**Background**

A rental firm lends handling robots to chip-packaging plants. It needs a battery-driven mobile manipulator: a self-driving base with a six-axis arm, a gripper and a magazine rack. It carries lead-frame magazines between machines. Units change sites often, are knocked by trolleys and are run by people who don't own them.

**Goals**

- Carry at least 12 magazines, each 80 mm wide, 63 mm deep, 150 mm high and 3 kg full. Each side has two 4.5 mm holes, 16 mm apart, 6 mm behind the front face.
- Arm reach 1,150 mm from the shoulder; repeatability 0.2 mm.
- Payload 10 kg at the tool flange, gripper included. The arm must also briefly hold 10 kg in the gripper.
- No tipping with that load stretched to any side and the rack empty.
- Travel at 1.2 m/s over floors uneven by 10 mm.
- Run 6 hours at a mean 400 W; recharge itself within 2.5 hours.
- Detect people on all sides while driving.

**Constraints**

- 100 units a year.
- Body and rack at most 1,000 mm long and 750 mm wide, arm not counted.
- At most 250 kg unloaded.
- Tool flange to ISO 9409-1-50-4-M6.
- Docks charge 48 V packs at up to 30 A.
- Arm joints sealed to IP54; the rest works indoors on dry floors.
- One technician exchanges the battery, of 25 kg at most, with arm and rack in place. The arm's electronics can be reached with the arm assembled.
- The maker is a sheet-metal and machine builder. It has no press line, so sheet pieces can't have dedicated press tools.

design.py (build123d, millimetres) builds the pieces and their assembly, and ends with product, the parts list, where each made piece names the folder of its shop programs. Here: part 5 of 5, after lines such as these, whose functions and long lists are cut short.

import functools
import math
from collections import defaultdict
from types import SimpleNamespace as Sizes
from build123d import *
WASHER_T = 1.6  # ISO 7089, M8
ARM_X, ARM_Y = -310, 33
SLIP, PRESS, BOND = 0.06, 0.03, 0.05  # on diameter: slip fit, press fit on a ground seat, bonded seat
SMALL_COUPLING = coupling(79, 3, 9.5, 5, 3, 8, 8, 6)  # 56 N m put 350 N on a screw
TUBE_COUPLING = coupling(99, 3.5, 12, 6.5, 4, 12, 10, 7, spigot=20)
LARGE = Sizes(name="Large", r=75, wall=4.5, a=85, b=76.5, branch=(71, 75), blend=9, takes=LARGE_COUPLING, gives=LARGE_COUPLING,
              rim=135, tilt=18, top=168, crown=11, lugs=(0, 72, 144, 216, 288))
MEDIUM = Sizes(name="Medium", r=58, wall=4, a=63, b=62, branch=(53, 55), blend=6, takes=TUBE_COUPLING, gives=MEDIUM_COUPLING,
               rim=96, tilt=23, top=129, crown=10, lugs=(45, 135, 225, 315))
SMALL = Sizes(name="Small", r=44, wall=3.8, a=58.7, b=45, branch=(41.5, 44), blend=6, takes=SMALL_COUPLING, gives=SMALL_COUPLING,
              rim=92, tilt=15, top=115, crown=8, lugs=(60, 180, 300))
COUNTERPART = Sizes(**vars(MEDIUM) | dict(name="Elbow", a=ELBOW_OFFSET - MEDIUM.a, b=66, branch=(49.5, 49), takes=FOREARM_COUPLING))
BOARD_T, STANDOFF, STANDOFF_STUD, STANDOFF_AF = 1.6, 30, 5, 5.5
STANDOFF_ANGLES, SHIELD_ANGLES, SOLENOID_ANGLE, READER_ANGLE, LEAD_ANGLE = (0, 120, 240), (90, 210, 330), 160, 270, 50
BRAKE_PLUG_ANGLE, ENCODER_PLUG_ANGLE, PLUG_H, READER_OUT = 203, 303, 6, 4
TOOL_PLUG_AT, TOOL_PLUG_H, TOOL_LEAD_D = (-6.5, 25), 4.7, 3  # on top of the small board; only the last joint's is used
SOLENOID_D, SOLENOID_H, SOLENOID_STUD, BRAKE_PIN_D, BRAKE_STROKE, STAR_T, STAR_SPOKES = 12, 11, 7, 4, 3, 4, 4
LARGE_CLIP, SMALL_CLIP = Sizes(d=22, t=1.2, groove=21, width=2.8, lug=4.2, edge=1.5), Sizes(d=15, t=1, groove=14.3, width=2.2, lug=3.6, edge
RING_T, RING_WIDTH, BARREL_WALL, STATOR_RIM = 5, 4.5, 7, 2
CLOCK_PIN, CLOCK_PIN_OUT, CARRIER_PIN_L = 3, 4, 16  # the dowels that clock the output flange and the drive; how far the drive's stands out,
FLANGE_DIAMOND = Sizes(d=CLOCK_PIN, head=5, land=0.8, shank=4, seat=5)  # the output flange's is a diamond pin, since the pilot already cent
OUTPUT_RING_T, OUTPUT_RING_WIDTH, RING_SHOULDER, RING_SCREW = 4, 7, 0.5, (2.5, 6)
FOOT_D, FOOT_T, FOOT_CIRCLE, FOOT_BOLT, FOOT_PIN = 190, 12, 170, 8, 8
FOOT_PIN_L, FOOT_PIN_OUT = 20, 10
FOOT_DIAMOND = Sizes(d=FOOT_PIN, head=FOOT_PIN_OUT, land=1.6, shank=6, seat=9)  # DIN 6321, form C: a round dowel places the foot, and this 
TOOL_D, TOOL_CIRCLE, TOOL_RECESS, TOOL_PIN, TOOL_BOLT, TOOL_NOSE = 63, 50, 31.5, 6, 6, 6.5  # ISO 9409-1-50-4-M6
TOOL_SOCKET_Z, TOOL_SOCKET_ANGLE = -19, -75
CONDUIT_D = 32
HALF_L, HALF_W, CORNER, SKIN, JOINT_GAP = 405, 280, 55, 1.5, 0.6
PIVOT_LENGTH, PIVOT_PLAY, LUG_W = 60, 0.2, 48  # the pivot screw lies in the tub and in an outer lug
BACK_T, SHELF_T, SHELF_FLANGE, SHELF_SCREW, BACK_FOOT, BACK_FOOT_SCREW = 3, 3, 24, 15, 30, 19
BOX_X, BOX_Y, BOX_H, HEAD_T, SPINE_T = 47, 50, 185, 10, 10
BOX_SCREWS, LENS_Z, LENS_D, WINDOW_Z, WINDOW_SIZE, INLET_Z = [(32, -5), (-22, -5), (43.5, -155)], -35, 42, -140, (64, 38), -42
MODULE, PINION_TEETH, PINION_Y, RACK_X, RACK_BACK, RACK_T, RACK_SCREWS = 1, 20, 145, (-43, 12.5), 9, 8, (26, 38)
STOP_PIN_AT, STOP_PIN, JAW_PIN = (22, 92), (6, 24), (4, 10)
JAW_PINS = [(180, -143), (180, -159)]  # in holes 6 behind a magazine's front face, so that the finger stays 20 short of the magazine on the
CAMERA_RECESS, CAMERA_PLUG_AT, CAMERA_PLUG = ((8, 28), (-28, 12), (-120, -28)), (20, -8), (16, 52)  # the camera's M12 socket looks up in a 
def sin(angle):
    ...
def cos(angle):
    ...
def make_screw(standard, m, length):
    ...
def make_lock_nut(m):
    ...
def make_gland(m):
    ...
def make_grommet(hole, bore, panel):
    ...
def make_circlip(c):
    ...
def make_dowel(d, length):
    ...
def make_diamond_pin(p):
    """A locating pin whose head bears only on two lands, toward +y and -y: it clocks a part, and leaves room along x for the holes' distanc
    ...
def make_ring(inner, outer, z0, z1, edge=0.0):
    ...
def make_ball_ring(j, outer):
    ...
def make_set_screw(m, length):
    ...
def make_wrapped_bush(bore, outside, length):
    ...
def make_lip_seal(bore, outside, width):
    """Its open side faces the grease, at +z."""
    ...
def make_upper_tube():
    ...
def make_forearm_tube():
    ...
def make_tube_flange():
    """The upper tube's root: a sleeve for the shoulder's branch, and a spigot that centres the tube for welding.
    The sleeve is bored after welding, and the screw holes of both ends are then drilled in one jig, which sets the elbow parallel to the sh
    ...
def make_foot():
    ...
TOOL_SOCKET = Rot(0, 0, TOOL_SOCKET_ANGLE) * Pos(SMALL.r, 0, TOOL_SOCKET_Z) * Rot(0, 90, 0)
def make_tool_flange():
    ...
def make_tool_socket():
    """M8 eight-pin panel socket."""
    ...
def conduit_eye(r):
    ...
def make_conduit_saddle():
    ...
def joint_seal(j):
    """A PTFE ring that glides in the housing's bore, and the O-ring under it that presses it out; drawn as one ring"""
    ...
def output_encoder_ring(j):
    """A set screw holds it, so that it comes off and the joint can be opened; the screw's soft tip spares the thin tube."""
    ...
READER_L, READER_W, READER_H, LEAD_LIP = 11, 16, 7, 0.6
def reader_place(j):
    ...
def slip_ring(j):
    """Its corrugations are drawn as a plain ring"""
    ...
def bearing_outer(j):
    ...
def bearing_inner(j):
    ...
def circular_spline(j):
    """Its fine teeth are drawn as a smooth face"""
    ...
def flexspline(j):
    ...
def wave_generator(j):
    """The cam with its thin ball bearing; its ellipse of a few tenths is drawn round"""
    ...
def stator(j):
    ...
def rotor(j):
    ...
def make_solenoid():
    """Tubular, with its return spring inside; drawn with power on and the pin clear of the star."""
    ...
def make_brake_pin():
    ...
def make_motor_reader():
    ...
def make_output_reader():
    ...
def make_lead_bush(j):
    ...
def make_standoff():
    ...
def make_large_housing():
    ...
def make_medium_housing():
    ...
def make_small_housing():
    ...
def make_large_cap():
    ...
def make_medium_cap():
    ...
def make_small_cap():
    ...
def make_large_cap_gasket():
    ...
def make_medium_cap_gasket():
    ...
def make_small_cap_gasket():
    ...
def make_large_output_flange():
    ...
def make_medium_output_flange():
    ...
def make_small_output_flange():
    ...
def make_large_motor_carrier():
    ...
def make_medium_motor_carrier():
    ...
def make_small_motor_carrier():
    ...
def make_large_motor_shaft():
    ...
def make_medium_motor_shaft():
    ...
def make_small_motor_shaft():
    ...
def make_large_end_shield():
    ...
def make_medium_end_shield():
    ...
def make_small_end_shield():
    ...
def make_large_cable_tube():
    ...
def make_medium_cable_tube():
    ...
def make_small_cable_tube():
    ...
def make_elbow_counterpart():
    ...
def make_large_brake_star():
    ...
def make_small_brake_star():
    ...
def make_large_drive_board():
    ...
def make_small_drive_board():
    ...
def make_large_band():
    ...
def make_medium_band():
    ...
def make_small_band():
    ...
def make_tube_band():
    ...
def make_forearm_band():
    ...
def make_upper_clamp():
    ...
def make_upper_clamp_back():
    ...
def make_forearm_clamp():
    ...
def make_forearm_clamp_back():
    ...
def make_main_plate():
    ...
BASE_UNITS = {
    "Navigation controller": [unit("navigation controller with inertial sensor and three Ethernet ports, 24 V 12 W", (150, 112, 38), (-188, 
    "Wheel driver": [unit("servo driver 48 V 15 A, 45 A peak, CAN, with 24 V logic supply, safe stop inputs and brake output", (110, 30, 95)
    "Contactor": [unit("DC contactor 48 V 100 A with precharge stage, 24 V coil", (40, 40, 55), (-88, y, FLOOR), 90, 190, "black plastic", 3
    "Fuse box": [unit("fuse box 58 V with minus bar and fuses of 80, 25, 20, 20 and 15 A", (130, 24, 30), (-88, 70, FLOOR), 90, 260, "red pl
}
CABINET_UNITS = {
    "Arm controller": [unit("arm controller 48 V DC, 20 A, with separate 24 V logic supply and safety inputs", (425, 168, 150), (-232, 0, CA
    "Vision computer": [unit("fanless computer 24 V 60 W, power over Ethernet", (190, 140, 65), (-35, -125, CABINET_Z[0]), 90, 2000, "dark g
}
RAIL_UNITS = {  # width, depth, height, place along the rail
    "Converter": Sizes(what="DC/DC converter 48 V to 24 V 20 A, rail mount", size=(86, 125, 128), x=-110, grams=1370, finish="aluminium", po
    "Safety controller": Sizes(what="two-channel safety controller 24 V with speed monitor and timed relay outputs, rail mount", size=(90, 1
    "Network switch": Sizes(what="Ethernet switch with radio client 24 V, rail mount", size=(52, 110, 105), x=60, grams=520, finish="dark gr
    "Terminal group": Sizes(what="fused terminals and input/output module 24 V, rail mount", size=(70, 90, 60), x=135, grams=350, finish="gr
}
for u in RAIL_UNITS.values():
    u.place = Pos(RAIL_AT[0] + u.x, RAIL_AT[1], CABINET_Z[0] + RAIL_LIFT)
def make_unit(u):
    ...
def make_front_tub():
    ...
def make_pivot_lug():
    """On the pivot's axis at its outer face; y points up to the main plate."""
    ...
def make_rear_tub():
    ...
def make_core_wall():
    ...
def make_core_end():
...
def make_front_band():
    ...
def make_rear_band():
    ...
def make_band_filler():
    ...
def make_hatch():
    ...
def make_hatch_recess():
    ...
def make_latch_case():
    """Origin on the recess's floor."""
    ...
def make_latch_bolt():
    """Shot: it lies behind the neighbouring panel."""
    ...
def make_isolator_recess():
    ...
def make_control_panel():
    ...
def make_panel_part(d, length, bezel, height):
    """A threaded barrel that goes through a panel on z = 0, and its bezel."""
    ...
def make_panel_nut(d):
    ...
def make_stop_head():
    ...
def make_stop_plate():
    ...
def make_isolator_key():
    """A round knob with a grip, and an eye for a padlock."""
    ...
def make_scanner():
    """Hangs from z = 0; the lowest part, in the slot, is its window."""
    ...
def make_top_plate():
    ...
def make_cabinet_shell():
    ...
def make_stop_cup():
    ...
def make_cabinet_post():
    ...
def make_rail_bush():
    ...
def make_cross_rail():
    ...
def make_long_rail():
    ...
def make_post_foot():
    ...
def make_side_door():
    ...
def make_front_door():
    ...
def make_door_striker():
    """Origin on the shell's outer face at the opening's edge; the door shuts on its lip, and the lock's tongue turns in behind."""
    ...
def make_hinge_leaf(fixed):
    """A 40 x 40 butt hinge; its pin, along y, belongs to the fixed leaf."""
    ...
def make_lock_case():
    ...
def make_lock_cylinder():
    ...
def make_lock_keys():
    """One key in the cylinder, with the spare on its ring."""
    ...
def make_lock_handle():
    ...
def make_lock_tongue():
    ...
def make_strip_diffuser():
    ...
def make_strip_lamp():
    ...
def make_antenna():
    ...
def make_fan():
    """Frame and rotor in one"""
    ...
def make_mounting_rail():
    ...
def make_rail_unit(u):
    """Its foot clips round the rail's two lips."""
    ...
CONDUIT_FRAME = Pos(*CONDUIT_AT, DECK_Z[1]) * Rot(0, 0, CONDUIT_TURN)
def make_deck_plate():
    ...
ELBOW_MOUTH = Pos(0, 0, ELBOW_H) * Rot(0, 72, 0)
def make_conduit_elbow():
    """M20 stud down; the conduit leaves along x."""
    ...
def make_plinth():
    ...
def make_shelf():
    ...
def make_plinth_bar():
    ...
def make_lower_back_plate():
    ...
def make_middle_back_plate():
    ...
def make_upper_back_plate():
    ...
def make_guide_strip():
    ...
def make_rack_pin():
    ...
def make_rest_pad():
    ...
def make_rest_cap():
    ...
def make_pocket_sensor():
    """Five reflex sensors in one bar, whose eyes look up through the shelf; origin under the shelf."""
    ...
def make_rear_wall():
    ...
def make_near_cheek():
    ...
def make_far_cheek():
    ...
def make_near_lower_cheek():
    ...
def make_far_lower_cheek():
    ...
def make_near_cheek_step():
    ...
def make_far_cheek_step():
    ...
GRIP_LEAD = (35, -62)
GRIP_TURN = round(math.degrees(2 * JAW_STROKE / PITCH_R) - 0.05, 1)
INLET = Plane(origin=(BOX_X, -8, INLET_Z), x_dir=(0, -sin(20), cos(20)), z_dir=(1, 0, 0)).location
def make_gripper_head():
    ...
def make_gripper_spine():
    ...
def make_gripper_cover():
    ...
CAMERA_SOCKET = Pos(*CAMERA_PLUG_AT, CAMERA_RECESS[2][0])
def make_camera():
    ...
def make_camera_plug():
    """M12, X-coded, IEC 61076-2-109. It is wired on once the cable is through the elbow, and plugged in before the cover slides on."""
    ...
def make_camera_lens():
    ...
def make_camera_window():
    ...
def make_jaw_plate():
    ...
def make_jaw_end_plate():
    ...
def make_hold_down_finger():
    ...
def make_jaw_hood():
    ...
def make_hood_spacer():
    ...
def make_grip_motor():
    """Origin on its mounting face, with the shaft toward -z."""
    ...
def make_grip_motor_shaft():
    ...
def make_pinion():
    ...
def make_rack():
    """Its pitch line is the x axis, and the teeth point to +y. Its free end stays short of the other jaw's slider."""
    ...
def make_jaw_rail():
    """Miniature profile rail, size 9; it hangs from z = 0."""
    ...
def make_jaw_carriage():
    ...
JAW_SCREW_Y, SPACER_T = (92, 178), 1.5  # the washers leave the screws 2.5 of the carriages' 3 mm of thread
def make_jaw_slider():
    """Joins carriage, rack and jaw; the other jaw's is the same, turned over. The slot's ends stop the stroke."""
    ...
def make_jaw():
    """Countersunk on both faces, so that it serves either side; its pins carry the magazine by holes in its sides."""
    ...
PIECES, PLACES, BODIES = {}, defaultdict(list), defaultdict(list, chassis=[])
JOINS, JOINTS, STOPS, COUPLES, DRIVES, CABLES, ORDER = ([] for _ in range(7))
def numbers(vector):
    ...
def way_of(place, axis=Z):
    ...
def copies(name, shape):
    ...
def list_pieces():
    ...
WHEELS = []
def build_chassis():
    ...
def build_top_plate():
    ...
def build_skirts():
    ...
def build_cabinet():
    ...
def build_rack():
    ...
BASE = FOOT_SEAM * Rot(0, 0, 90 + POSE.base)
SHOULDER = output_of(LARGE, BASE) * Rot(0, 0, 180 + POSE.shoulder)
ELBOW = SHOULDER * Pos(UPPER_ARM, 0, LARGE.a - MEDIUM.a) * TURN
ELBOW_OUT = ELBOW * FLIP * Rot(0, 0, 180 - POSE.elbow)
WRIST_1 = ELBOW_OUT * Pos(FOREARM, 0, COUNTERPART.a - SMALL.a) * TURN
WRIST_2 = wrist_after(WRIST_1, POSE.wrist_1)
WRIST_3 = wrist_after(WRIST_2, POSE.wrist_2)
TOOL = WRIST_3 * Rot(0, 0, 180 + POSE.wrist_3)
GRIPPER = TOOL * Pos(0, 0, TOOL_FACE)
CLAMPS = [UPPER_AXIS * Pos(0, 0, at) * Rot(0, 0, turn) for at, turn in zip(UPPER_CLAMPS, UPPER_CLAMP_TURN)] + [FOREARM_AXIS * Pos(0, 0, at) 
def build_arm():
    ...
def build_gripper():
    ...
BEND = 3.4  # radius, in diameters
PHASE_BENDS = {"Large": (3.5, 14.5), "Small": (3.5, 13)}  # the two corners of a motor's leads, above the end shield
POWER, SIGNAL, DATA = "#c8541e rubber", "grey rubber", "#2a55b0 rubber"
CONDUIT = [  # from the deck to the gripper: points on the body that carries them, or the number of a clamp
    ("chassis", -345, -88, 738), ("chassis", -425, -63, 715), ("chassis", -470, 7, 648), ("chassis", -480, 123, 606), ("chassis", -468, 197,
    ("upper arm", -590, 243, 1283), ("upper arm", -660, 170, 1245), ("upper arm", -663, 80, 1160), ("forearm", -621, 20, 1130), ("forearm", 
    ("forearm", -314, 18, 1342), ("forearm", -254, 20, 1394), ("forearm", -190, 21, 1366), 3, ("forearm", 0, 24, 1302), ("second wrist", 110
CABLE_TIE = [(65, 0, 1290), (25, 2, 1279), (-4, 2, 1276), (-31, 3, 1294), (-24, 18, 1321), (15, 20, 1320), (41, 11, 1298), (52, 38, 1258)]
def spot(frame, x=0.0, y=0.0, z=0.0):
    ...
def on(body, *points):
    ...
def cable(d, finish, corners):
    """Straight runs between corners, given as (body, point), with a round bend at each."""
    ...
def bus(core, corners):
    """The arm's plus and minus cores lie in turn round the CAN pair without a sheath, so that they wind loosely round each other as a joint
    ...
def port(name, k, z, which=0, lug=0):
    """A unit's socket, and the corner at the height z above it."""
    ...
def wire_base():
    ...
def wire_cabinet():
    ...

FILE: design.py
def wire_joint(j, frame, body, other):
    """Lays the leads of motor, brake and encoder, and gives the bus's ways from the board: through the hollow axis, and out of the branch."""
    b, top, plug_z = j.board, j.shield_top, j.board_z - PLUG_H
    at = lambda r, angle, z: spot(frame, r * cos(angle), r * sin(angle), z)
    lead = j.motor / 2 - 5
    low, high = PHASE_BENDS[b.name]
    cable(j.phases, POWER, on(body, at(lead, LEAD_ANGLE, j.barrel_top - 2), at(lead, LEAD_ANGLE, top + low), at(b.plugs, LEAD_ANGLE, top + high), at(b.plugs, LEAD_ANGLE, plug_z)))
    coil, corner = at(j.pin_r, SOLENOID_ANGLE, top + 5), at(b.plugs, BRAKE_PLUG_ANGLE, top + 5)
    cable(1.6, SIGNAL, on(body, coil + (corner - coil).normalized() * SOLENOID_D / 2, corner, at(b.plugs, BRAKE_PLUG_ANGLE, plug_z)))
    cable(2, SIGNAL, on(body, spot(frame * reader_place(j), 1, READER_W / 2, 4), at(b.plugs, ENCODER_PLUG_ANGLE, top + 4), at(b.plugs, ENCODER_PLUG_ANGLE, plug_z)))
    over = j.board_z + BOARD_T + PLUG_H - 1
    hollow = on(body, spot(frame, -b.feed - b.bus_plug.depth, 0, over), spot(frame, 0, 0, over)) + on(other, spot(frame))
    return hollow, on(body, spot(frame, b.bus[0] - b.bus_plug.depth, b.bus[1], over), spot(frame, b.bus_turn, b.bus[1], over), spot(frame, j.drop, 0, j.a))


def wire_arm():
    base, shoulder, elbow, first, second, third = (wire_joint(*joint) for joint in (
        (LARGE, BASE, "turret", "chassis"), (LARGE, SHOULDER, "upper arm", "turret"), (MEDIUM, ELBOW, "upper arm", "forearm"),
        (SMALL, WRIST_1, "forearm", "first wrist"), (SMALL, WRIST_2, "first wrist", "second wrist"), (SMALL, WRIST_3, "second wrist", "tool")))
    bus(LARGE.core, on("chassis", *port("Arm controller", 3, 590), (ARM_X, ARM_Y, 590)) + base[0][::-1])
    bus(LARGE.core, base[1] + shoulder[0][::-1])
    bus(LARGE.core, shoulder[1] + elbow[1][::-1])
    bus(SMALL.core, elbow[0] + on("forearm", spot(ELBOW_OUT, z=COUNTERPART.a)) + first[1][::-1])
    bus(SMALL.core, first[0] + second[1][::-1])
    bus(SMALL.core, second[0] + third[1][::-1])
    plug_z = SMALL.board_z + BOARD_T + TOOL_PLUG_H
    over = plug_z + BEND * TOOL_LEAD_D + 1
    cable(TOOL_LEAD_D, SIGNAL, on("second wrist", spot(WRIST_3, *TOOL_PLUG_AT, plug_z), spot(WRIST_3, *TOOL_PLUG_AT, over), spot(WRIST_3, z=over))
          + on("tool", spot(TOOL), spot(TOOL, z=TOOL_SOCKET_Z), spot(TOOL * TOOL_SOCKET, z=-9)))
    inlet_y, in_gripper = spot(INLET).Y, lambda *points: on("tool", *[spot(GRIPPER, *p) for p in points])
    cable(5, DATA, in_gripper((BOX_X, inlet_y, INLET_Z + 3), (CAMERA_PLUG_AT[0], inlet_y, INLET_Z + 3), spot(CAMERA_SOCKET, z=CAMERA_PLUG[1])))
    for d, finish, up in ((3.5, POWER, 2), (3, SIGNAL, -2)):  # the grip motor's supply and signals
        y, z = inlet_y - 1.2 * up, GRIP_LEAD[1] + up
        cable(d, finish, in_gripper((BOX_X, y, INLET_Z - 2.5), (32 + up / 2, y, INLET_Z - 2.5), (GRIP_LEAD[0], 25, z), (GRIP_LEAD[0], PINION_Y, z), (14, PINION_Y, z)))


def flowing(d, finish, points):
    """A smooth run through (body, point, way); where the way is None, it follows from the neighbours."""
    chord = lambda k: (points[k + 1][1] - points[k][1]).normalized() if 0 <= k < len(points) - 1 else Vector()
    CABLES.append({"d": d, "finish": finish, "through": [[body, numbers(point), numbers((chord(k - 1) + chord(k)).normalized() if way is None else way)] for k, (body, point, way) in enumerate(points)]})


def lay_conduit():
    start, end = CONDUIT_FRAME * ELBOW_MOUTH * Pos(0, 0, 10), GRIPPER * INLET * ELBOW_MOUTH * Pos(0, 0, 10)
    eye = lambda k: (("upper arm", "forearm")[k > 1], spot(CLAMPS[k], 0, conduit_eye((TUBE_COUPLING, SMALL_COUPLING)[k > 1].outer)), way_of(CLAMPS[k]))
    points = [("chassis", spot(start), way_of(start)), *[eye(p) if isinstance(p, int) else (p[0], Vector(p[1:]), None) for p in CONDUIT], ("tool", spot(end), -way_of(end))]
    flowing(CONDUIT_D, "#dcdee2 plastic", points)
    flowing(2.5, "black plastic", [("forearm", Vector(p), None) for p in CABLE_TIE])


def lay_cables():
    wire_base()
    wire_cabinet()
    wire_arm()
    lay_conduit()


if __name__ == "__main__":
    list_pieces()
    build_chassis()
    build_top_plate()
    build_skirts()
    build_cabinet()
    build_arm()
    build_gripper()
    build_rack()
    lay_cables()
    assembly = Compound(children=[
        *copies("Main plate", make_main_plate()),  # Main plate
        *copies("Front tub", make_front_tub()),  # Front tub
        *copies("Rear tub", make_rear_tub()),  # Rear tub
        *copies("Pivot lug", make_pivot_lug()),  # Pivot lug
        *copies("Castor seat", make_castor_seat()),  # Castor seat
        *copies("Core wall", make_core_wall()),  # Core wall
        *copies("Core end", make_core_end()),  # Core end
        *copies("Skirt hanger", make_skirt_hanger()),  # Skirt hanger
        *copies("Earth strap", make_earth_strap()),  # Earth strap
        *copies("Button screw M4x8", make_screw("ISO7380", 4, 8)),  # Button screw M4x8
        *copies("Castor plate", make_castor_plate()),  # Castor plate
        *copies("Castor fork", make_castor_fork()),  # Castor fork
        *copies("Castor wheel", make_castor_wheel()),  # Castor wheel
        *copies("Button screw M8x20", make_screw("ISO7380", 8, 20)),  # Button screw M8x20
        *copies("Lock nut M8", make_lock_nut(8)),  # Lock nut M8
        *copies("Rocker", make_rocker()),  # Rocker
        *copies("Castor pad", make_castor_pad()),  # Castor pad
        *copies("Button screw M8x12", make_screw("ISO7380", 8, 12)),  # Button screw M8x12
        *copies("Pivot boss", make_pivot_boss()),  # Pivot boss
        *copies("Pivot bush", make_pivot_bush()),  # Pivot bush
        *copies("Wheel gearbox", make_wheel_gearbox()),  # Wheel gearbox
        *copies("Wheel motor", make_wheel_motor()),  # Wheel motor
        *copies("Wheel gearbox output", make_wheel_gearbox_output()),  # Wheel gearbox output
        *copies("Cap screw M5x12", make_screw("ISO4762", 5, 12)),  # Cap screw M5x12
        *copies("Wheel hub", make_wheel_hub()),  # Wheel hub
        *copies("Tyre", make_tyre()),  # Tyre
        *copies("Cap screw M5x16", make_screw("ISO4762", 5, 16)),  # Cap screw M5x16
        *copies("Pivot screw", make_shoulder_screw(PIVOT_LENGTH)),  # Pivot screw
        *copies("Lock nut M10", make_lock_nut(10)),  # Lock nut M10
        *copies("Navigation controller", make_unit(BASE_UNITS["Navigation controller"][0])),  # Navigation controller
        *copies("Cap screw M4x8", make_screw("ISO4762", 4, 8)),  # Cap screw M4x8
        *copies("Wheel driver", make_unit(BASE_UNITS["Wheel driver"][0])),  # Wheel driver
        *copies("Contactor", make_unit(BASE_UNITS["Contactor"][0])),  # Contactor
        *copies("Fuse box", make_unit(BASE_UNITS["Fuse box"][0])),  # Fuse box
        *copies("Battery", make_battery()),  # Battery
        *copies("Top plate", make_top_plate()),  # Top plate
        *copies("Gland M16", make_gland(16)),  # Gland M16
        *copies("Gland M12", make_gland(12)),  # Gland M12
        *copies("Front band", make_front_band()),  # Front band
        *copies("Band bracket", make_band_bracket()),  # Band bracket
        *copies("Isolator recess", make_isolator_recess()),  # Isolator recess
        *copies("Clinch nut M4", make_clinch_nut(4)),  # Clinch nut M4
        *copies("Rear band", make_rear_band()),  # Rear band
        *copies("Band filler", make_band_filler()),  # Band filler
        *copies("Countersunk screw M4x14", make_screw("ISO10642", 4, 14)),  # Countersunk screw M4x14
        *copies("Isolator", make_panel_part(22, 36, 40, 6)),  # Isolator
        *copies("Isolator key", make_isolator_key()),  # Isolator key
        *copies("Panel nut 22", make_panel_nut(22)),  # Panel nut 22
        *copies("Control panel", make_control_panel()),  # Control panel
        *copies("Stop plate", make_stop_plate()),  # Stop plate
        *copies("Stop button", make_panel_part(22, 36, 28, 8)),  # Stop button
        *copies("Stop head", make_stop_head()),  # Stop head
        *copies("Buzzer", make_panel_part(22, 30, 30, 5)),  # Buzzer
        *copies("Push button", make_panel_part(16, 24, 18, 2)),  # Push button
        *copies("Panel nut 16", make_panel_nut(16)),  # Panel nut 16
        *copies("Scanner", make_scanner()),  # Scanner
        *copies("Countersunk screw M5x20", make_screw("ISO10642", 5, 20)),  # Countersunk screw M5x20
        *copies("Countersunk screw M6x16", make_screw("ISO10642", 6, 16)),  # Countersunk screw M6x16
        *copies("Scanner cover", make_scanner_cover()),  # Scanner cover
        *copies("Button screw M4x6", make_screw("ISO7380", 4, 6)),  # Button screw M4x6
        *copies("Hatch", make_hatch()),  # Hatch
        *copies("Hatch recess", make_hatch_recess()),  # Hatch recess
        *copies("Latch case", make_latch_case()),  # Latch case
        *copies("Latch bolt", make_latch_bolt()),  # Latch bolt
        *copies("Button screw M3x6", make_screw("ISO7380", 3, 6)),  # Button screw M3x6
        *copies("Side skirt", make_side_skirt()),  # Side skirt
        *copies("Front skirt", make_front_skirt()),  # Front skirt
        *copies("Corner diffuser", make_corner_diffuser()),  # Corner diffuser
        *copies("Corner lamp", make_corner_lamp()),  # Corner lamp
        *copies("Bumper grommet", make_grommet(*SMALL_GROMMET, SKIN)),  # Bumper grommet
        *copies("Bumper", make_bumper()),  # Bumper
        *copies("Bumper clip", make_bumper_clip()),  # Bumper clip
        *copies("Rear skirt", make_rear_skirt()),  # Rear skirt
        *copies("Charge grommet", make_grommet(*LARGE_GROMMET, SKIN)),  # Charge grommet
        *copies("Charge contact", make_charge_contact()),  # Charge contact
        *copies("Button screw M4x10", make_screw("ISO7380", 4, 10)),  # Button screw M4x10
        *copies("Arm controller", make_unit(CABINET_UNITS["Arm controller"][0])),  # Arm controller
        *copies("Vision computer", make_unit(CABINET_UNITS["Vision computer"][0])),  # Vision computer
        *copies("Mounting rail", make_mounting_rail()),  # Mounting rail
        *copies("Converter", make_rail_unit(RAIL_UNITS["Converter"])),  # Converter
        *copies("Safety controller", make_rail_unit(RAIL_UNITS["Safety controller"])),  # Safety controller
        *copies("Network switch", make_rail_unit(RAIL_UNITS["Network switch"])),  # Network switch
        *copies("Terminal group", make_rail_unit(RAIL_UNITS["Terminal group"])),  # Terminal group
        *copies("Cabinet shell", make_cabinet_shell()),  # Cabinet shell
        *copies("Clinch nut M3", make_clinch_nut(3)),  # Clinch nut M3
        *copies("Door striker", make_door_striker()),  # Door striker
        *copies("Stop cup", make_stop_cup()),  # Stop cup
        *copies("Post foot", make_post_foot()),  # Post foot
        *copies("Cabinet post", make_cabinet_post()),  # Cabinet post
        *copies("Cross rail", make_cross_rail()),  # Cross rail
        *copies("Long rail", make_long_rail()),  # Long rail
        *copies("Rail bush", make_rail_bush()),  # Rail bush
        *copies("Strip diffuser", make_strip_diffuser()),  # Strip diffuser
        *copies("Strip lamp", make_strip_lamp()),  # Strip lamp
        *copies("Antenna", make_antenna()),  # Antenna
        *copies("Fan", make_fan()),  # Fan
        *copies("Button screw M4x35", make_screw("ISO7380", 4, 35)),  # Button screw M4x35
        *copies("Lock nut M4", make_lock_nut(4)),  # Lock nut M4
        *copies("Foot washer", make_ring(8.4, 16, 0, WASHER_T)),  # Foot washer
        *copies("Cap screw M8x16", make_screw("ISO4762", 8, 16)),  # Cap screw M8x16
        *copies("Side door", make_side_door()),  # Side door
        *copies("Lock case", make_lock_case()),  # Lock case
        *copies("Lock cylinder", make_lock_cylinder()),  # Lock cylinder
        *copies("Lock keys", make_lock_keys()),  # Lock keys
        *copies("Lock handle", make_lock_handle()),  # Lock handle
        *copies("Lock tongue", make_lock_tongue()),  # Lock tongue
        *copies("Hinge fixed leaf", make_hinge_leaf(True)),  # Hinge fixed leaf
        *copies("Hinge door leaf", make_hinge_leaf(False)),  # Hinge door leaf
        *copies("Countersunk screw M3x6", make_screw("ISO10642", 3, 6)),  # Countersunk screw M3x6
        *copies("Front door", make_front_door()),  # Front door
        *copies("Deck plate", make_deck_plate()),  # Deck plate
        *copies("Countersunk screw M8x25", make_screw("ISO10642", 8, 25)),  # Countersunk screw M8x25
        *copies("Conduit elbow", make_conduit_elbow()),  # Conduit elbow
        *copies("Foot dowel", make_dowel(FOOT_PIN, FOOT_PIN_L)),  # Foot dowel
        *copies("Foot diamond pin", make_diamond_pin(FOOT_DIAMOND)),  # Foot diamond pin
        *copies("Foot", make_foot()),  # Foot
        *copies("Cap screw M8x25", make_screw("ISO4762", 8, 25)),  # Cap screw M8x25
        *copies("Large housing", make_large_housing()),  # Large housing
        *copies("Large motor carrier", make_large_motor_carrier()),  # Large motor carrier
        *copies("Bearing 6805 outer", make_ball_ring(LARGE, True)),  # Bearing 6805 outer
        *copies("Bearing 6805 inner", make_ball_ring(LARGE, False)),  # Bearing 6805 inner
        *copies("Large stator", stator(LARGE)),  # Large stator
        *copies("Large motor shaft", make_large_motor_shaft()),  # Large motor shaft
        *copies("Large rotor", rotor(LARGE)),  # Large rotor
        *copies("Large end shield", make_large_end_shield()),  # Large end shield
        *copies("Large lead bush", make_lead_bush(LARGE)),  # Large lead bush
        *copies("Lead bush", make_lead_bush(SMALL)),  # Lead bush
        *copies("Cap screw M3x14", make_screw("ISO4762", 3, 14)),  # Cap screw M3x14
        *copies("Large motor encoder ring", make_ring(LARGE.ball[0] + BOND, LARGE.ball[0] + 2 * RING_WIDTH, 0, RING_T)),  # Large motor encoder ring
        *copies("Motor encoder reader", make_motor_reader()),  # Motor encoder reader
        *copies("Cap screw M3x12", make_screw("ISO4762", 3, 12)),  # Cap screw M3x12
        *copies("Brake solenoid", make_solenoid()),  # Brake solenoid
        *copies("Brake pin", make_brake_pin()),  # Brake pin
        *copies("Large slip ring", slip_ring(LARGE)),  # Large slip ring
        *copies("Large brake star", make_large_brake_star()),  # Large brake star
        *copies("Large circlip", make_circlip(LARGE_CLIP)),  # Large circlip
        *copies("Board standoff", make_standoff()),  # Board standoff
        *copies("Large bearing outer", bearing_outer(LARGE)),  # Large bearing outer
        *copies("Large flexspline", flexspline(LARGE)),  # Large flexspline
        *copies("Large bearing inner", bearing_inner(LARGE)),  # Large bearing inner
        *copies("Large circular spline", circular_spline(LARGE)),  # Large circular spline
        *copies("Large wave generator", wave_generator(LARGE)),  # Large wave generator
        *copies("Cap screw M5x40", make_screw("ISO4762", 5, 40)),  # Cap screw M5x40
        *copies("Large output flange", make_large_output_flange()),  # Large output flange
        *copies("Large joint seal", joint_seal(LARGE)),  # Large joint seal
        *copies("Flange dowel", make_diamond_pin(FLANGE_DIAMOND)),  # Flange dowel
        *copies("Carrier dowel", make_dowel(CLOCK_PIN, CARRIER_PIN_L)),  # Carrier dowel
        *copies("Large shaft seal", make_lip_seal(*LARGE.lip_seal)),  # Large shaft seal
        *copies("Large tail bush", make_wrapped_bush(*LARGE.tail_bush)),  # Large tail bush
        *copies("Large cable tube", make_large_cable_tube()),  # Large cable tube
        *copies("Cap screw M5x30", make_screw("ISO4762", 5, 30)),  # Cap screw M5x30
        *copies("Large output encoder ring", output_encoder_ring(LARGE)),  # Large output encoder ring
        *copies("Ring set screw", make_set_screw(*RING_SCREW)),  # Ring set screw
        *copies("Large drive board", make_large_drive_board()),  # Large drive board
        *copies("Output encoder reader", make_output_reader()),  # Output encoder reader
        *copies("Cap screw M3x8", make_screw("ISO4762", 3, 8)),  # Cap screw M3x8
        *copies("Large cap gasket", make_large_cap_gasket()),  # Large cap gasket
        *copies("Large cap", make_large_cap()),  # Large cap
        *copies("Sealing screw", make_screw("ISO4762", 3, 12)),  # Sealing screw
        *copies("Countersunk screw M4x10", make_screw("ISO10642", 4, 10)),  # Countersunk screw M4x10
        *copies("Large band", make_large_band()),  # Large band

        *copies("Tube flange", make_tube_flange()),  # Tube flange
        *copies("Upper tube", make_upper_tube()),  # Upper tube
        *copies("Upper clamp", make_upper_clamp()),  # Upper clamp
        *copies("Upper clamp back", make_upper_clamp_back()),  # Upper clamp back
        *copies("Conduit saddle", make_conduit_saddle()),  # Conduit saddle
        *copies("Cap screw M4x16", make_screw("ISO4762", 4, 16)),  # Cap screw M4x16
        *copies("Medium housing", make_medium_housing()),  # Medium housing
        *copies("Medium motor carrier", make_medium_motor_carrier()),  # Medium motor carrier
        *copies("Medium stator", stator(MEDIUM)),  # Medium stator
        *copies("Medium motor shaft", make_medium_motor_shaft()),  # Medium motor shaft
        *copies("Medium rotor", rotor(MEDIUM)),  # Medium rotor
        *copies("Medium end shield", make_medium_end_shield()),  # Medium end shield
        *copies("Medium slip ring", slip_ring(MEDIUM)),  # Medium slip ring
        *copies("Medium bearing outer", bearing_outer(MEDIUM)),  # Medium bearing outer
        *copies("Medium flexspline", flexspline(MEDIUM)),  # Medium flexspline
        *copies("Medium bearing inner", bearing_inner(MEDIUM)),  # Medium bearing inner
        *copies("Medium circular spline", circular_spline(MEDIUM)),  # Medium circular spline
        *copies("Medium wave generator", wave_generator(MEDIUM)),  # Medium wave generator
        *copies("Cap screw M4x30", make_screw("ISO4762", 4, 30)),  # Cap screw M4x30
        *copies("Medium output flange", make_medium_output_flange()),  # Medium output flange
        *copies("Medium joint seal", joint_seal(MEDIUM)),  # Medium joint seal
        *copies("Medium cable tube", make_medium_cable_tube()),  # Medium cable tube
        *copies("Cap screw M4x25", make_screw("ISO4762", 4, 25)),  # Cap screw M4x25
        *copies("Medium cap gasket", make_medium_cap_gasket()),  # Medium cap gasket
        *copies("Medium cap", make_medium_cap()),  # Medium cap
        *copies("Tube band", make_tube_band()),  # Tube band
        *copies("Elbow counterpart", make_elbow_counterpart()),  # Elbow counterpart
        *copies("Medium band", make_medium_band()),  # Medium band
        *copies("Forearm tube", make_forearm_tube()),  # Forearm tube
        *copies("Countersunk screw M3x8", make_screw("ISO10642", 3, 8)),  # Countersunk screw M3x8
        *copies("Small band", make_small_band()),  # Small band
        *copies("Forearm band", make_forearm_band()),  # Forearm band
        *copies("Forearm clamp", make_forearm_clamp()),  # Forearm clamp
        *copies("Forearm clamp back", make_forearm_clamp_back()),  # Forearm clamp back
        *copies("Small housing", make_small_housing()),  # Small housing
        *copies("Small motor carrier", make_small_motor_carrier()),  # Small motor carrier
        *copies("Bearing 6803 outer", make_ball_ring(SMALL, True)),  # Bearing 6803 outer
        *copies("Bearing 6803 inner", make_ball_ring(SMALL, False)),  # Bearing 6803 inner
        *copies("Small stator", stator(SMALL)),  # Small stator
        *copies("Small motor shaft", make_small_motor_shaft()),  # Small motor shaft
        *copies("Small rotor", rotor(SMALL)),  # Small rotor
        *copies("Small end shield", make_small_end_shield()),  # Small end shield
        *copies("Small motor encoder ring", make_ring(SMALL.ball[0] + BOND, SMALL.ball[0] + 2 * RING_WIDTH, 0, RING_T)),  # Small motor encoder ring
        *copies("Small slip ring", slip_ring(SMALL)),  # Small slip ring
        *copies("Small brake star", make_small_brake_star()),  # Small brake star
        *copies("Small circlip", make_circlip(SMALL_CLIP)),  # Small circlip
        *copies("Small bearing outer", bearing_outer(SMALL)),  # Small bearing outer
        *copies("Small flexspline", flexspline(SMALL)),  # Small flexspline
        *copies("Small bearing inner", bearing_inner(SMALL)),  # Small bearing inner
        *copies("Small circular spline", circular_spline(SMALL)),  # Small circular spline
        *copies("Small wave generator", wave_generator(SMALL)),  # Small wave generator
        *copies("Cap screw M3x25", make_screw("ISO4762", 3, 25)),  # Cap screw M3x25
        *copies("Small output flange", make_small_output_flange()),  # Small output flange
        *copies("Small joint seal", joint_seal(SMALL)),  # Small joint seal
        *copies("Small shaft seal", make_lip_seal(*SMALL.lip_seal)),  # Small shaft seal
        *copies("Small tail bush", make_wrapped_bush(*SMALL.tail_bush)),  # Small tail bush
        *copies("Small cable tube", make_small_cable_tube()),  # Small cable tube
        *copies("Cap screw M3x20", make_screw("ISO4762", 3, 20)),  # Cap screw M3x20
        *copies("Small output encoder ring", output_encoder_ring(SMALL)),  # Small output encoder ring
        *copies("Small drive board", make_small_drive_board()),  # Small drive board
        *copies("Small cap gasket", make_small_cap_gasket()),  # Small cap gasket
        *copies("Small cap", make_small_cap()),  # Small cap
        *copies("Tool flange", make_tool_flange()),  # Tool flange
        *copies("Tool socket", make_tool_socket()),  # Tool socket
        *copies("Gripper spine", make_gripper_spine()),  # Gripper spine
        *copies("Gripper head", make_gripper_head()),  # Gripper head
        *copies("Countersunk screw M4x20", make_screw("ISO10642", 4, 20)),  # Countersunk screw M4x20
        *copies("Tool dowel", make_dowel(TOOL_PIN, 16)),  # Tool dowel
        *copies("Jaw plate", make_jaw_plate()),  # Jaw plate
        *copies("Stop pin", make_dowel(*STOP_PIN)),  # Stop pin
        *copies("Grip motor", make_grip_motor()),  # Grip motor
        *copies("Grip motor shaft", make_grip_motor_shaft()),  # Grip motor shaft
        *copies("Countersunk screw M3x12", make_screw("ISO10642", 3, 12)),  # Countersunk screw M3x12
        *copies("Jaw end plate", make_jaw_end_plate()),  # Jaw end plate
        *copies("Hold down finger", make_hold_down_finger()),  # Hold down finger
        *copies("Cap screw M3x16", make_screw("ISO4762", 3, 16)),  # Cap screw M3x16
        *copies("Countersunk screw M3x16", make_screw("ISO10642", 3, 16)),  # Countersunk screw M3x16
        *copies("Pinion", make_pinion()),  # Pinion
        *copies("Set screw", make_set_screw(4, 5)),  # Set screw
        *copies("Jaw rail", make_jaw_rail()),  # Jaw rail
        *copies("Jaw carriage", make_jaw_carriage()),  # Jaw carriage
        *copies("Rack", make_rack()),  # Rack
        *copies("Jaw slider", make_jaw_slider()),  # Jaw slider
        *copies("Carriage washer", make_ring(3.2, 6, 0, SPACER_T)),  # Carriage washer
        *copies("Cap screw M3x10", make_screw("ISO4762", 3, 10)),  # Cap screw M3x10
        *copies("Jaw hood", make_jaw_hood()),  # Jaw hood
        *copies("Hood spacer", make_hood_spacer()),  # Hood spacer
        *copies("Jaw", make_jaw()),  # Jaw
        *copies("Jaw pin", make_dowel(*JAW_PIN)),  # Jaw pin
        *copies("Countersunk screw M6x20", make_screw("ISO10642", 6, 20)),  # Countersunk screw M6x20
        *copies("Camera", make_camera()),  # Camera
        *copies("Camera lens", make_camera_lens()),  # Camera lens
        *copies("Camera window", make_camera_window()),  # Camera window
        *copies("Camera plug", make_camera_plug()),  # Camera plug
        *copies("Countersunk screw M4x16", make_screw("ISO10642", 4, 16)),  # Countersunk screw M4x16
        *copies("Gripper cover", make_gripper_cover()),  # Gripper cover
        *copies("Panel nut 20", make_panel_nut(20)),  # Panel nut 20
        *copies("Plinth bar", make_plinth_bar()),  # Plinth bar
        *copies("Cap screw M5x25", make_screw("ISO4762", 5, 25)),  # Cap screw M5x25
        *copies("Plinth", make_plinth()),  # Plinth
        *copies("Rack pin", make_rack_pin()),  # Rack pin
        *copies("Button screw M3x8", make_screw("ISO7380", 3, 8)),  # Button screw M3x8
        *copies("Pocket sensor", make_pocket_sensor()),  # Pocket sensor
        *copies("Countersunk screw M3x10", make_screw("ISO10642", 3, 10)),  # Countersunk screw M3x10
        *copies("Rest pad", make_rest_pad()),  # Rest pad
        *copies("Rest cap", make_rest_cap()),  # Rest cap
        *copies("Button screw M3x10", make_screw("ISO7380", 3, 10)),  # Button screw M3x10
        *copies("Lower back plate", make_lower_back_plate()),  # Lower back plate
        *copies("Sensor grommet", make_grommet(*SMALL_GROMMET, BACK_T)),  # Sensor grommet
        *copies("Guide strip", make_guide_strip()),  # Guide strip
        *copies("Button screw M5x12", make_screw("ISO7380", 5, 12)),  # Button screw M5x12
        *copies("Shelf", make_shelf()),  # Shelf
        *copies("Countersunk screw M4x8", make_screw("ISO10642", 4, 8)),  # Countersunk screw M4x8
        *copies("Middle back plate", make_middle_back_plate()),  # Middle back plate
        *copies("Upper back plate", make_upper_back_plate()),  # Upper back plate
        *copies("Rear wall", make_rear_wall()),  # Rear wall
        *copies("Near lower cheek", make_near_lower_cheek()),  # Near lower cheek
        *copies("Near cheek step", make_near_cheek_step()),  # Near cheek step
        *copies("Near cheek", make_near_cheek()),  # Near cheek
        *copies("Far lower cheek", make_far_lower_cheek()),  # Far lower cheek
        *copies("Far cheek step", make_far_cheek_step()),  # Far cheek step
        *copies("Far cheek", make_far_cheek()),  # Far cheek
    ])

    product = {
        "name": "Mobile manipulator",
        "yearly": 100,
        "pieces": {name: entry for name, entry in PIECES.items() if PLACES[name]},
        "bodies": BODIES,
        # Welds are fillet, stitch or plug welds, whose beads aren't drawn; screws without a lock nut get medium threadlocker, or a nylon patch where they pass through plastic
        "joins": JOINS,
        "joints": JOINTS,
        "stops": STOPS,
        "couples": COUPLES,
        "drives": DRIVES,
        # The arm works only while the base stands, at 1 m/s at most at the tool. The top plate is of steel, and its weight helps to hold the base down when the arm is stretched sideways.
        "tools": [{"on": "Jaw-1", "at": numbers(spot(GRIPPER, 0, *JAW_PINS[0])), "payload_kg": 10}],
        "carries": [{"on": ["Plinth-1", "Shelf-1", "Shelf-2"], "newtons": 450}],  # fifteen full magazines
        "rolls": {"along": [-1, 0, 0], "wheels": WHEELS},
        #   48 V, in single cores of 16 mm2: battery plus - 80 A fuse - isolator - two contactors in series, which precharge the drives before they close - branch fuses; battery minus - the fuse box's minus bar.
        #   Branches, each with its return to that bar: 20 A and 2.5 mm2 to each wheel driver, 25 A and 4 mm2 to the arm controller.
        #   Charging: the contact plate feeds the battery's one-way socket (30 A, fused at 40 A, 10 mm2), so the plate is dead off the dock. No mains come aboard, so there is no protective earth; the strap drains static.
        #   24 V, 20 A, which no stop cuts: isolator - 16 mm2 - 15 A fuse - 2.5 mm2 - converter - fused terminals - safety controller, navigation controller, the arm controller's logic, vision computer, switch, fan,
        #     strip lamps, pocket sensors; the safety controller passes it on to the scanners and the wheel drivers' logic.
        #   Arm bus, three loose PTFE cores a pole, of 18 AWG to the elbow and 20 AWG beyond, and a CAN pair: arm controller, which limits it to 16 A steady and 25 A for 2 s - the six drive boards in turn, through the hollow axes.
        #     All bus plugs have the same pins, three each for plus and minus: Mini-Fit Jr. (9 A a pin) at the arm controller and the large boards, Micro-Fit 3.0 (5.5 A a pin) on the small boards, which pass only the wrists' current.
        #     The cores of a run are equally long; each is crimped to a contact of its own, threaded through the axis and then pushed into its plug. Each board makes its own 12 V and 3.3 V.
        #     The last board feeds the tool socket (12 V, 0.6 A) from a plug of its own; a link in that plug puts the board's 120 ohm across the CAN pair, whose other end the arm controller terminates.
        # Arm joints: motor - the board's three half bridges (phase leads); brake solenoid - the board's brake switch (two cores); motor encoder - the board's timer input (four cores);
        #   the output encoder's read head is soldered under the board.
        #   Base, shoulder and elbow take up to 15 A steady and 20 A at peak: each phase has four loose PTFE cores of 20 AWG, and four pins of a Micro-Fit 3.0 2 x 6. The wrists take 3 and 5 A, on one pin a phase.
        # Wheels: motor - its wheel driver (2.5 mm2); encoder and brake - the same driver (signal cable); the drivers - navigation controller (CAN), and safety controller (24 V, stop in two channels, wheel speed).
        # Scanners: each has one cable to the safety controller (24 V, two stop channels, choice of field by wheel speed) and one of Ethernet to the navigation controller, which maps and docks by their scans.
        # Protective stop, by a scanner or a bumper: the safety controller tells the arm controller and the wheel drivers, which ramp down and hold under power; the contactors stay shut, and the work goes on when the way is clear.
        #   A bumper that stays pressed still lets the robot creep away from it.
        # Emergency stop, by any of the three stop buttons: the same ramp, and after it, within 1 s, the safety controller drops both contactors and the grip motor's supply. The brakes fall in at rest; the logic stays on.
        # Panel buttons, buzzer and corner lamps - navigation controller; while one of the buttons is held, the wheel drivers lift their brakes from the 24 V, so that the stopped robot can be pushed.
        # Cabinet buttons - arm controller; fan, strip lamps and pocket sensors - the terminals' input/output module; antennas - switch.
        # Camera - vision computer (Ethernet with power). Grip motor with its own driver, encoder and brake - the safety controller's relay (24 V) and the terminals (signals). These three cables run inside the white conduit from one elbow to the other.
        "cables": CABLES,
        "order": ORDER,
        "show": [
            {"move": {"roll": 300}, "seconds": 1},
            {"move": {"shoulder": -6, "elbow": -16, "wrist 1": 22}, "seconds": 0.7},
            {"move": {"base": -90, "wrist 2": 1.5, "wrist 3": 170, "grip": -GRIP_TURN}, "seconds": 1.3},
            {"move": {"shoulder": 42, "elbow": -30, "wrist 1": -12, "wrist 2": 15}, "seconds": 0.9},
            {"move": {"grip": 0, "wrist 2": 1.5}, "seconds": 0.5},
            {"move": {"shoulder": -6, "elbow": -16, "wrist 1": 22}, "seconds": 0.8},
            {"move": {"base": 0, "wrist 3": 80}, "seconds": 1.1}],
        "spec": {"grams": 213000, "volts": 48, "watts": 400, "run_hours": 6, "mates": [["Tool flange-1", "PCD 50"]]},
    }
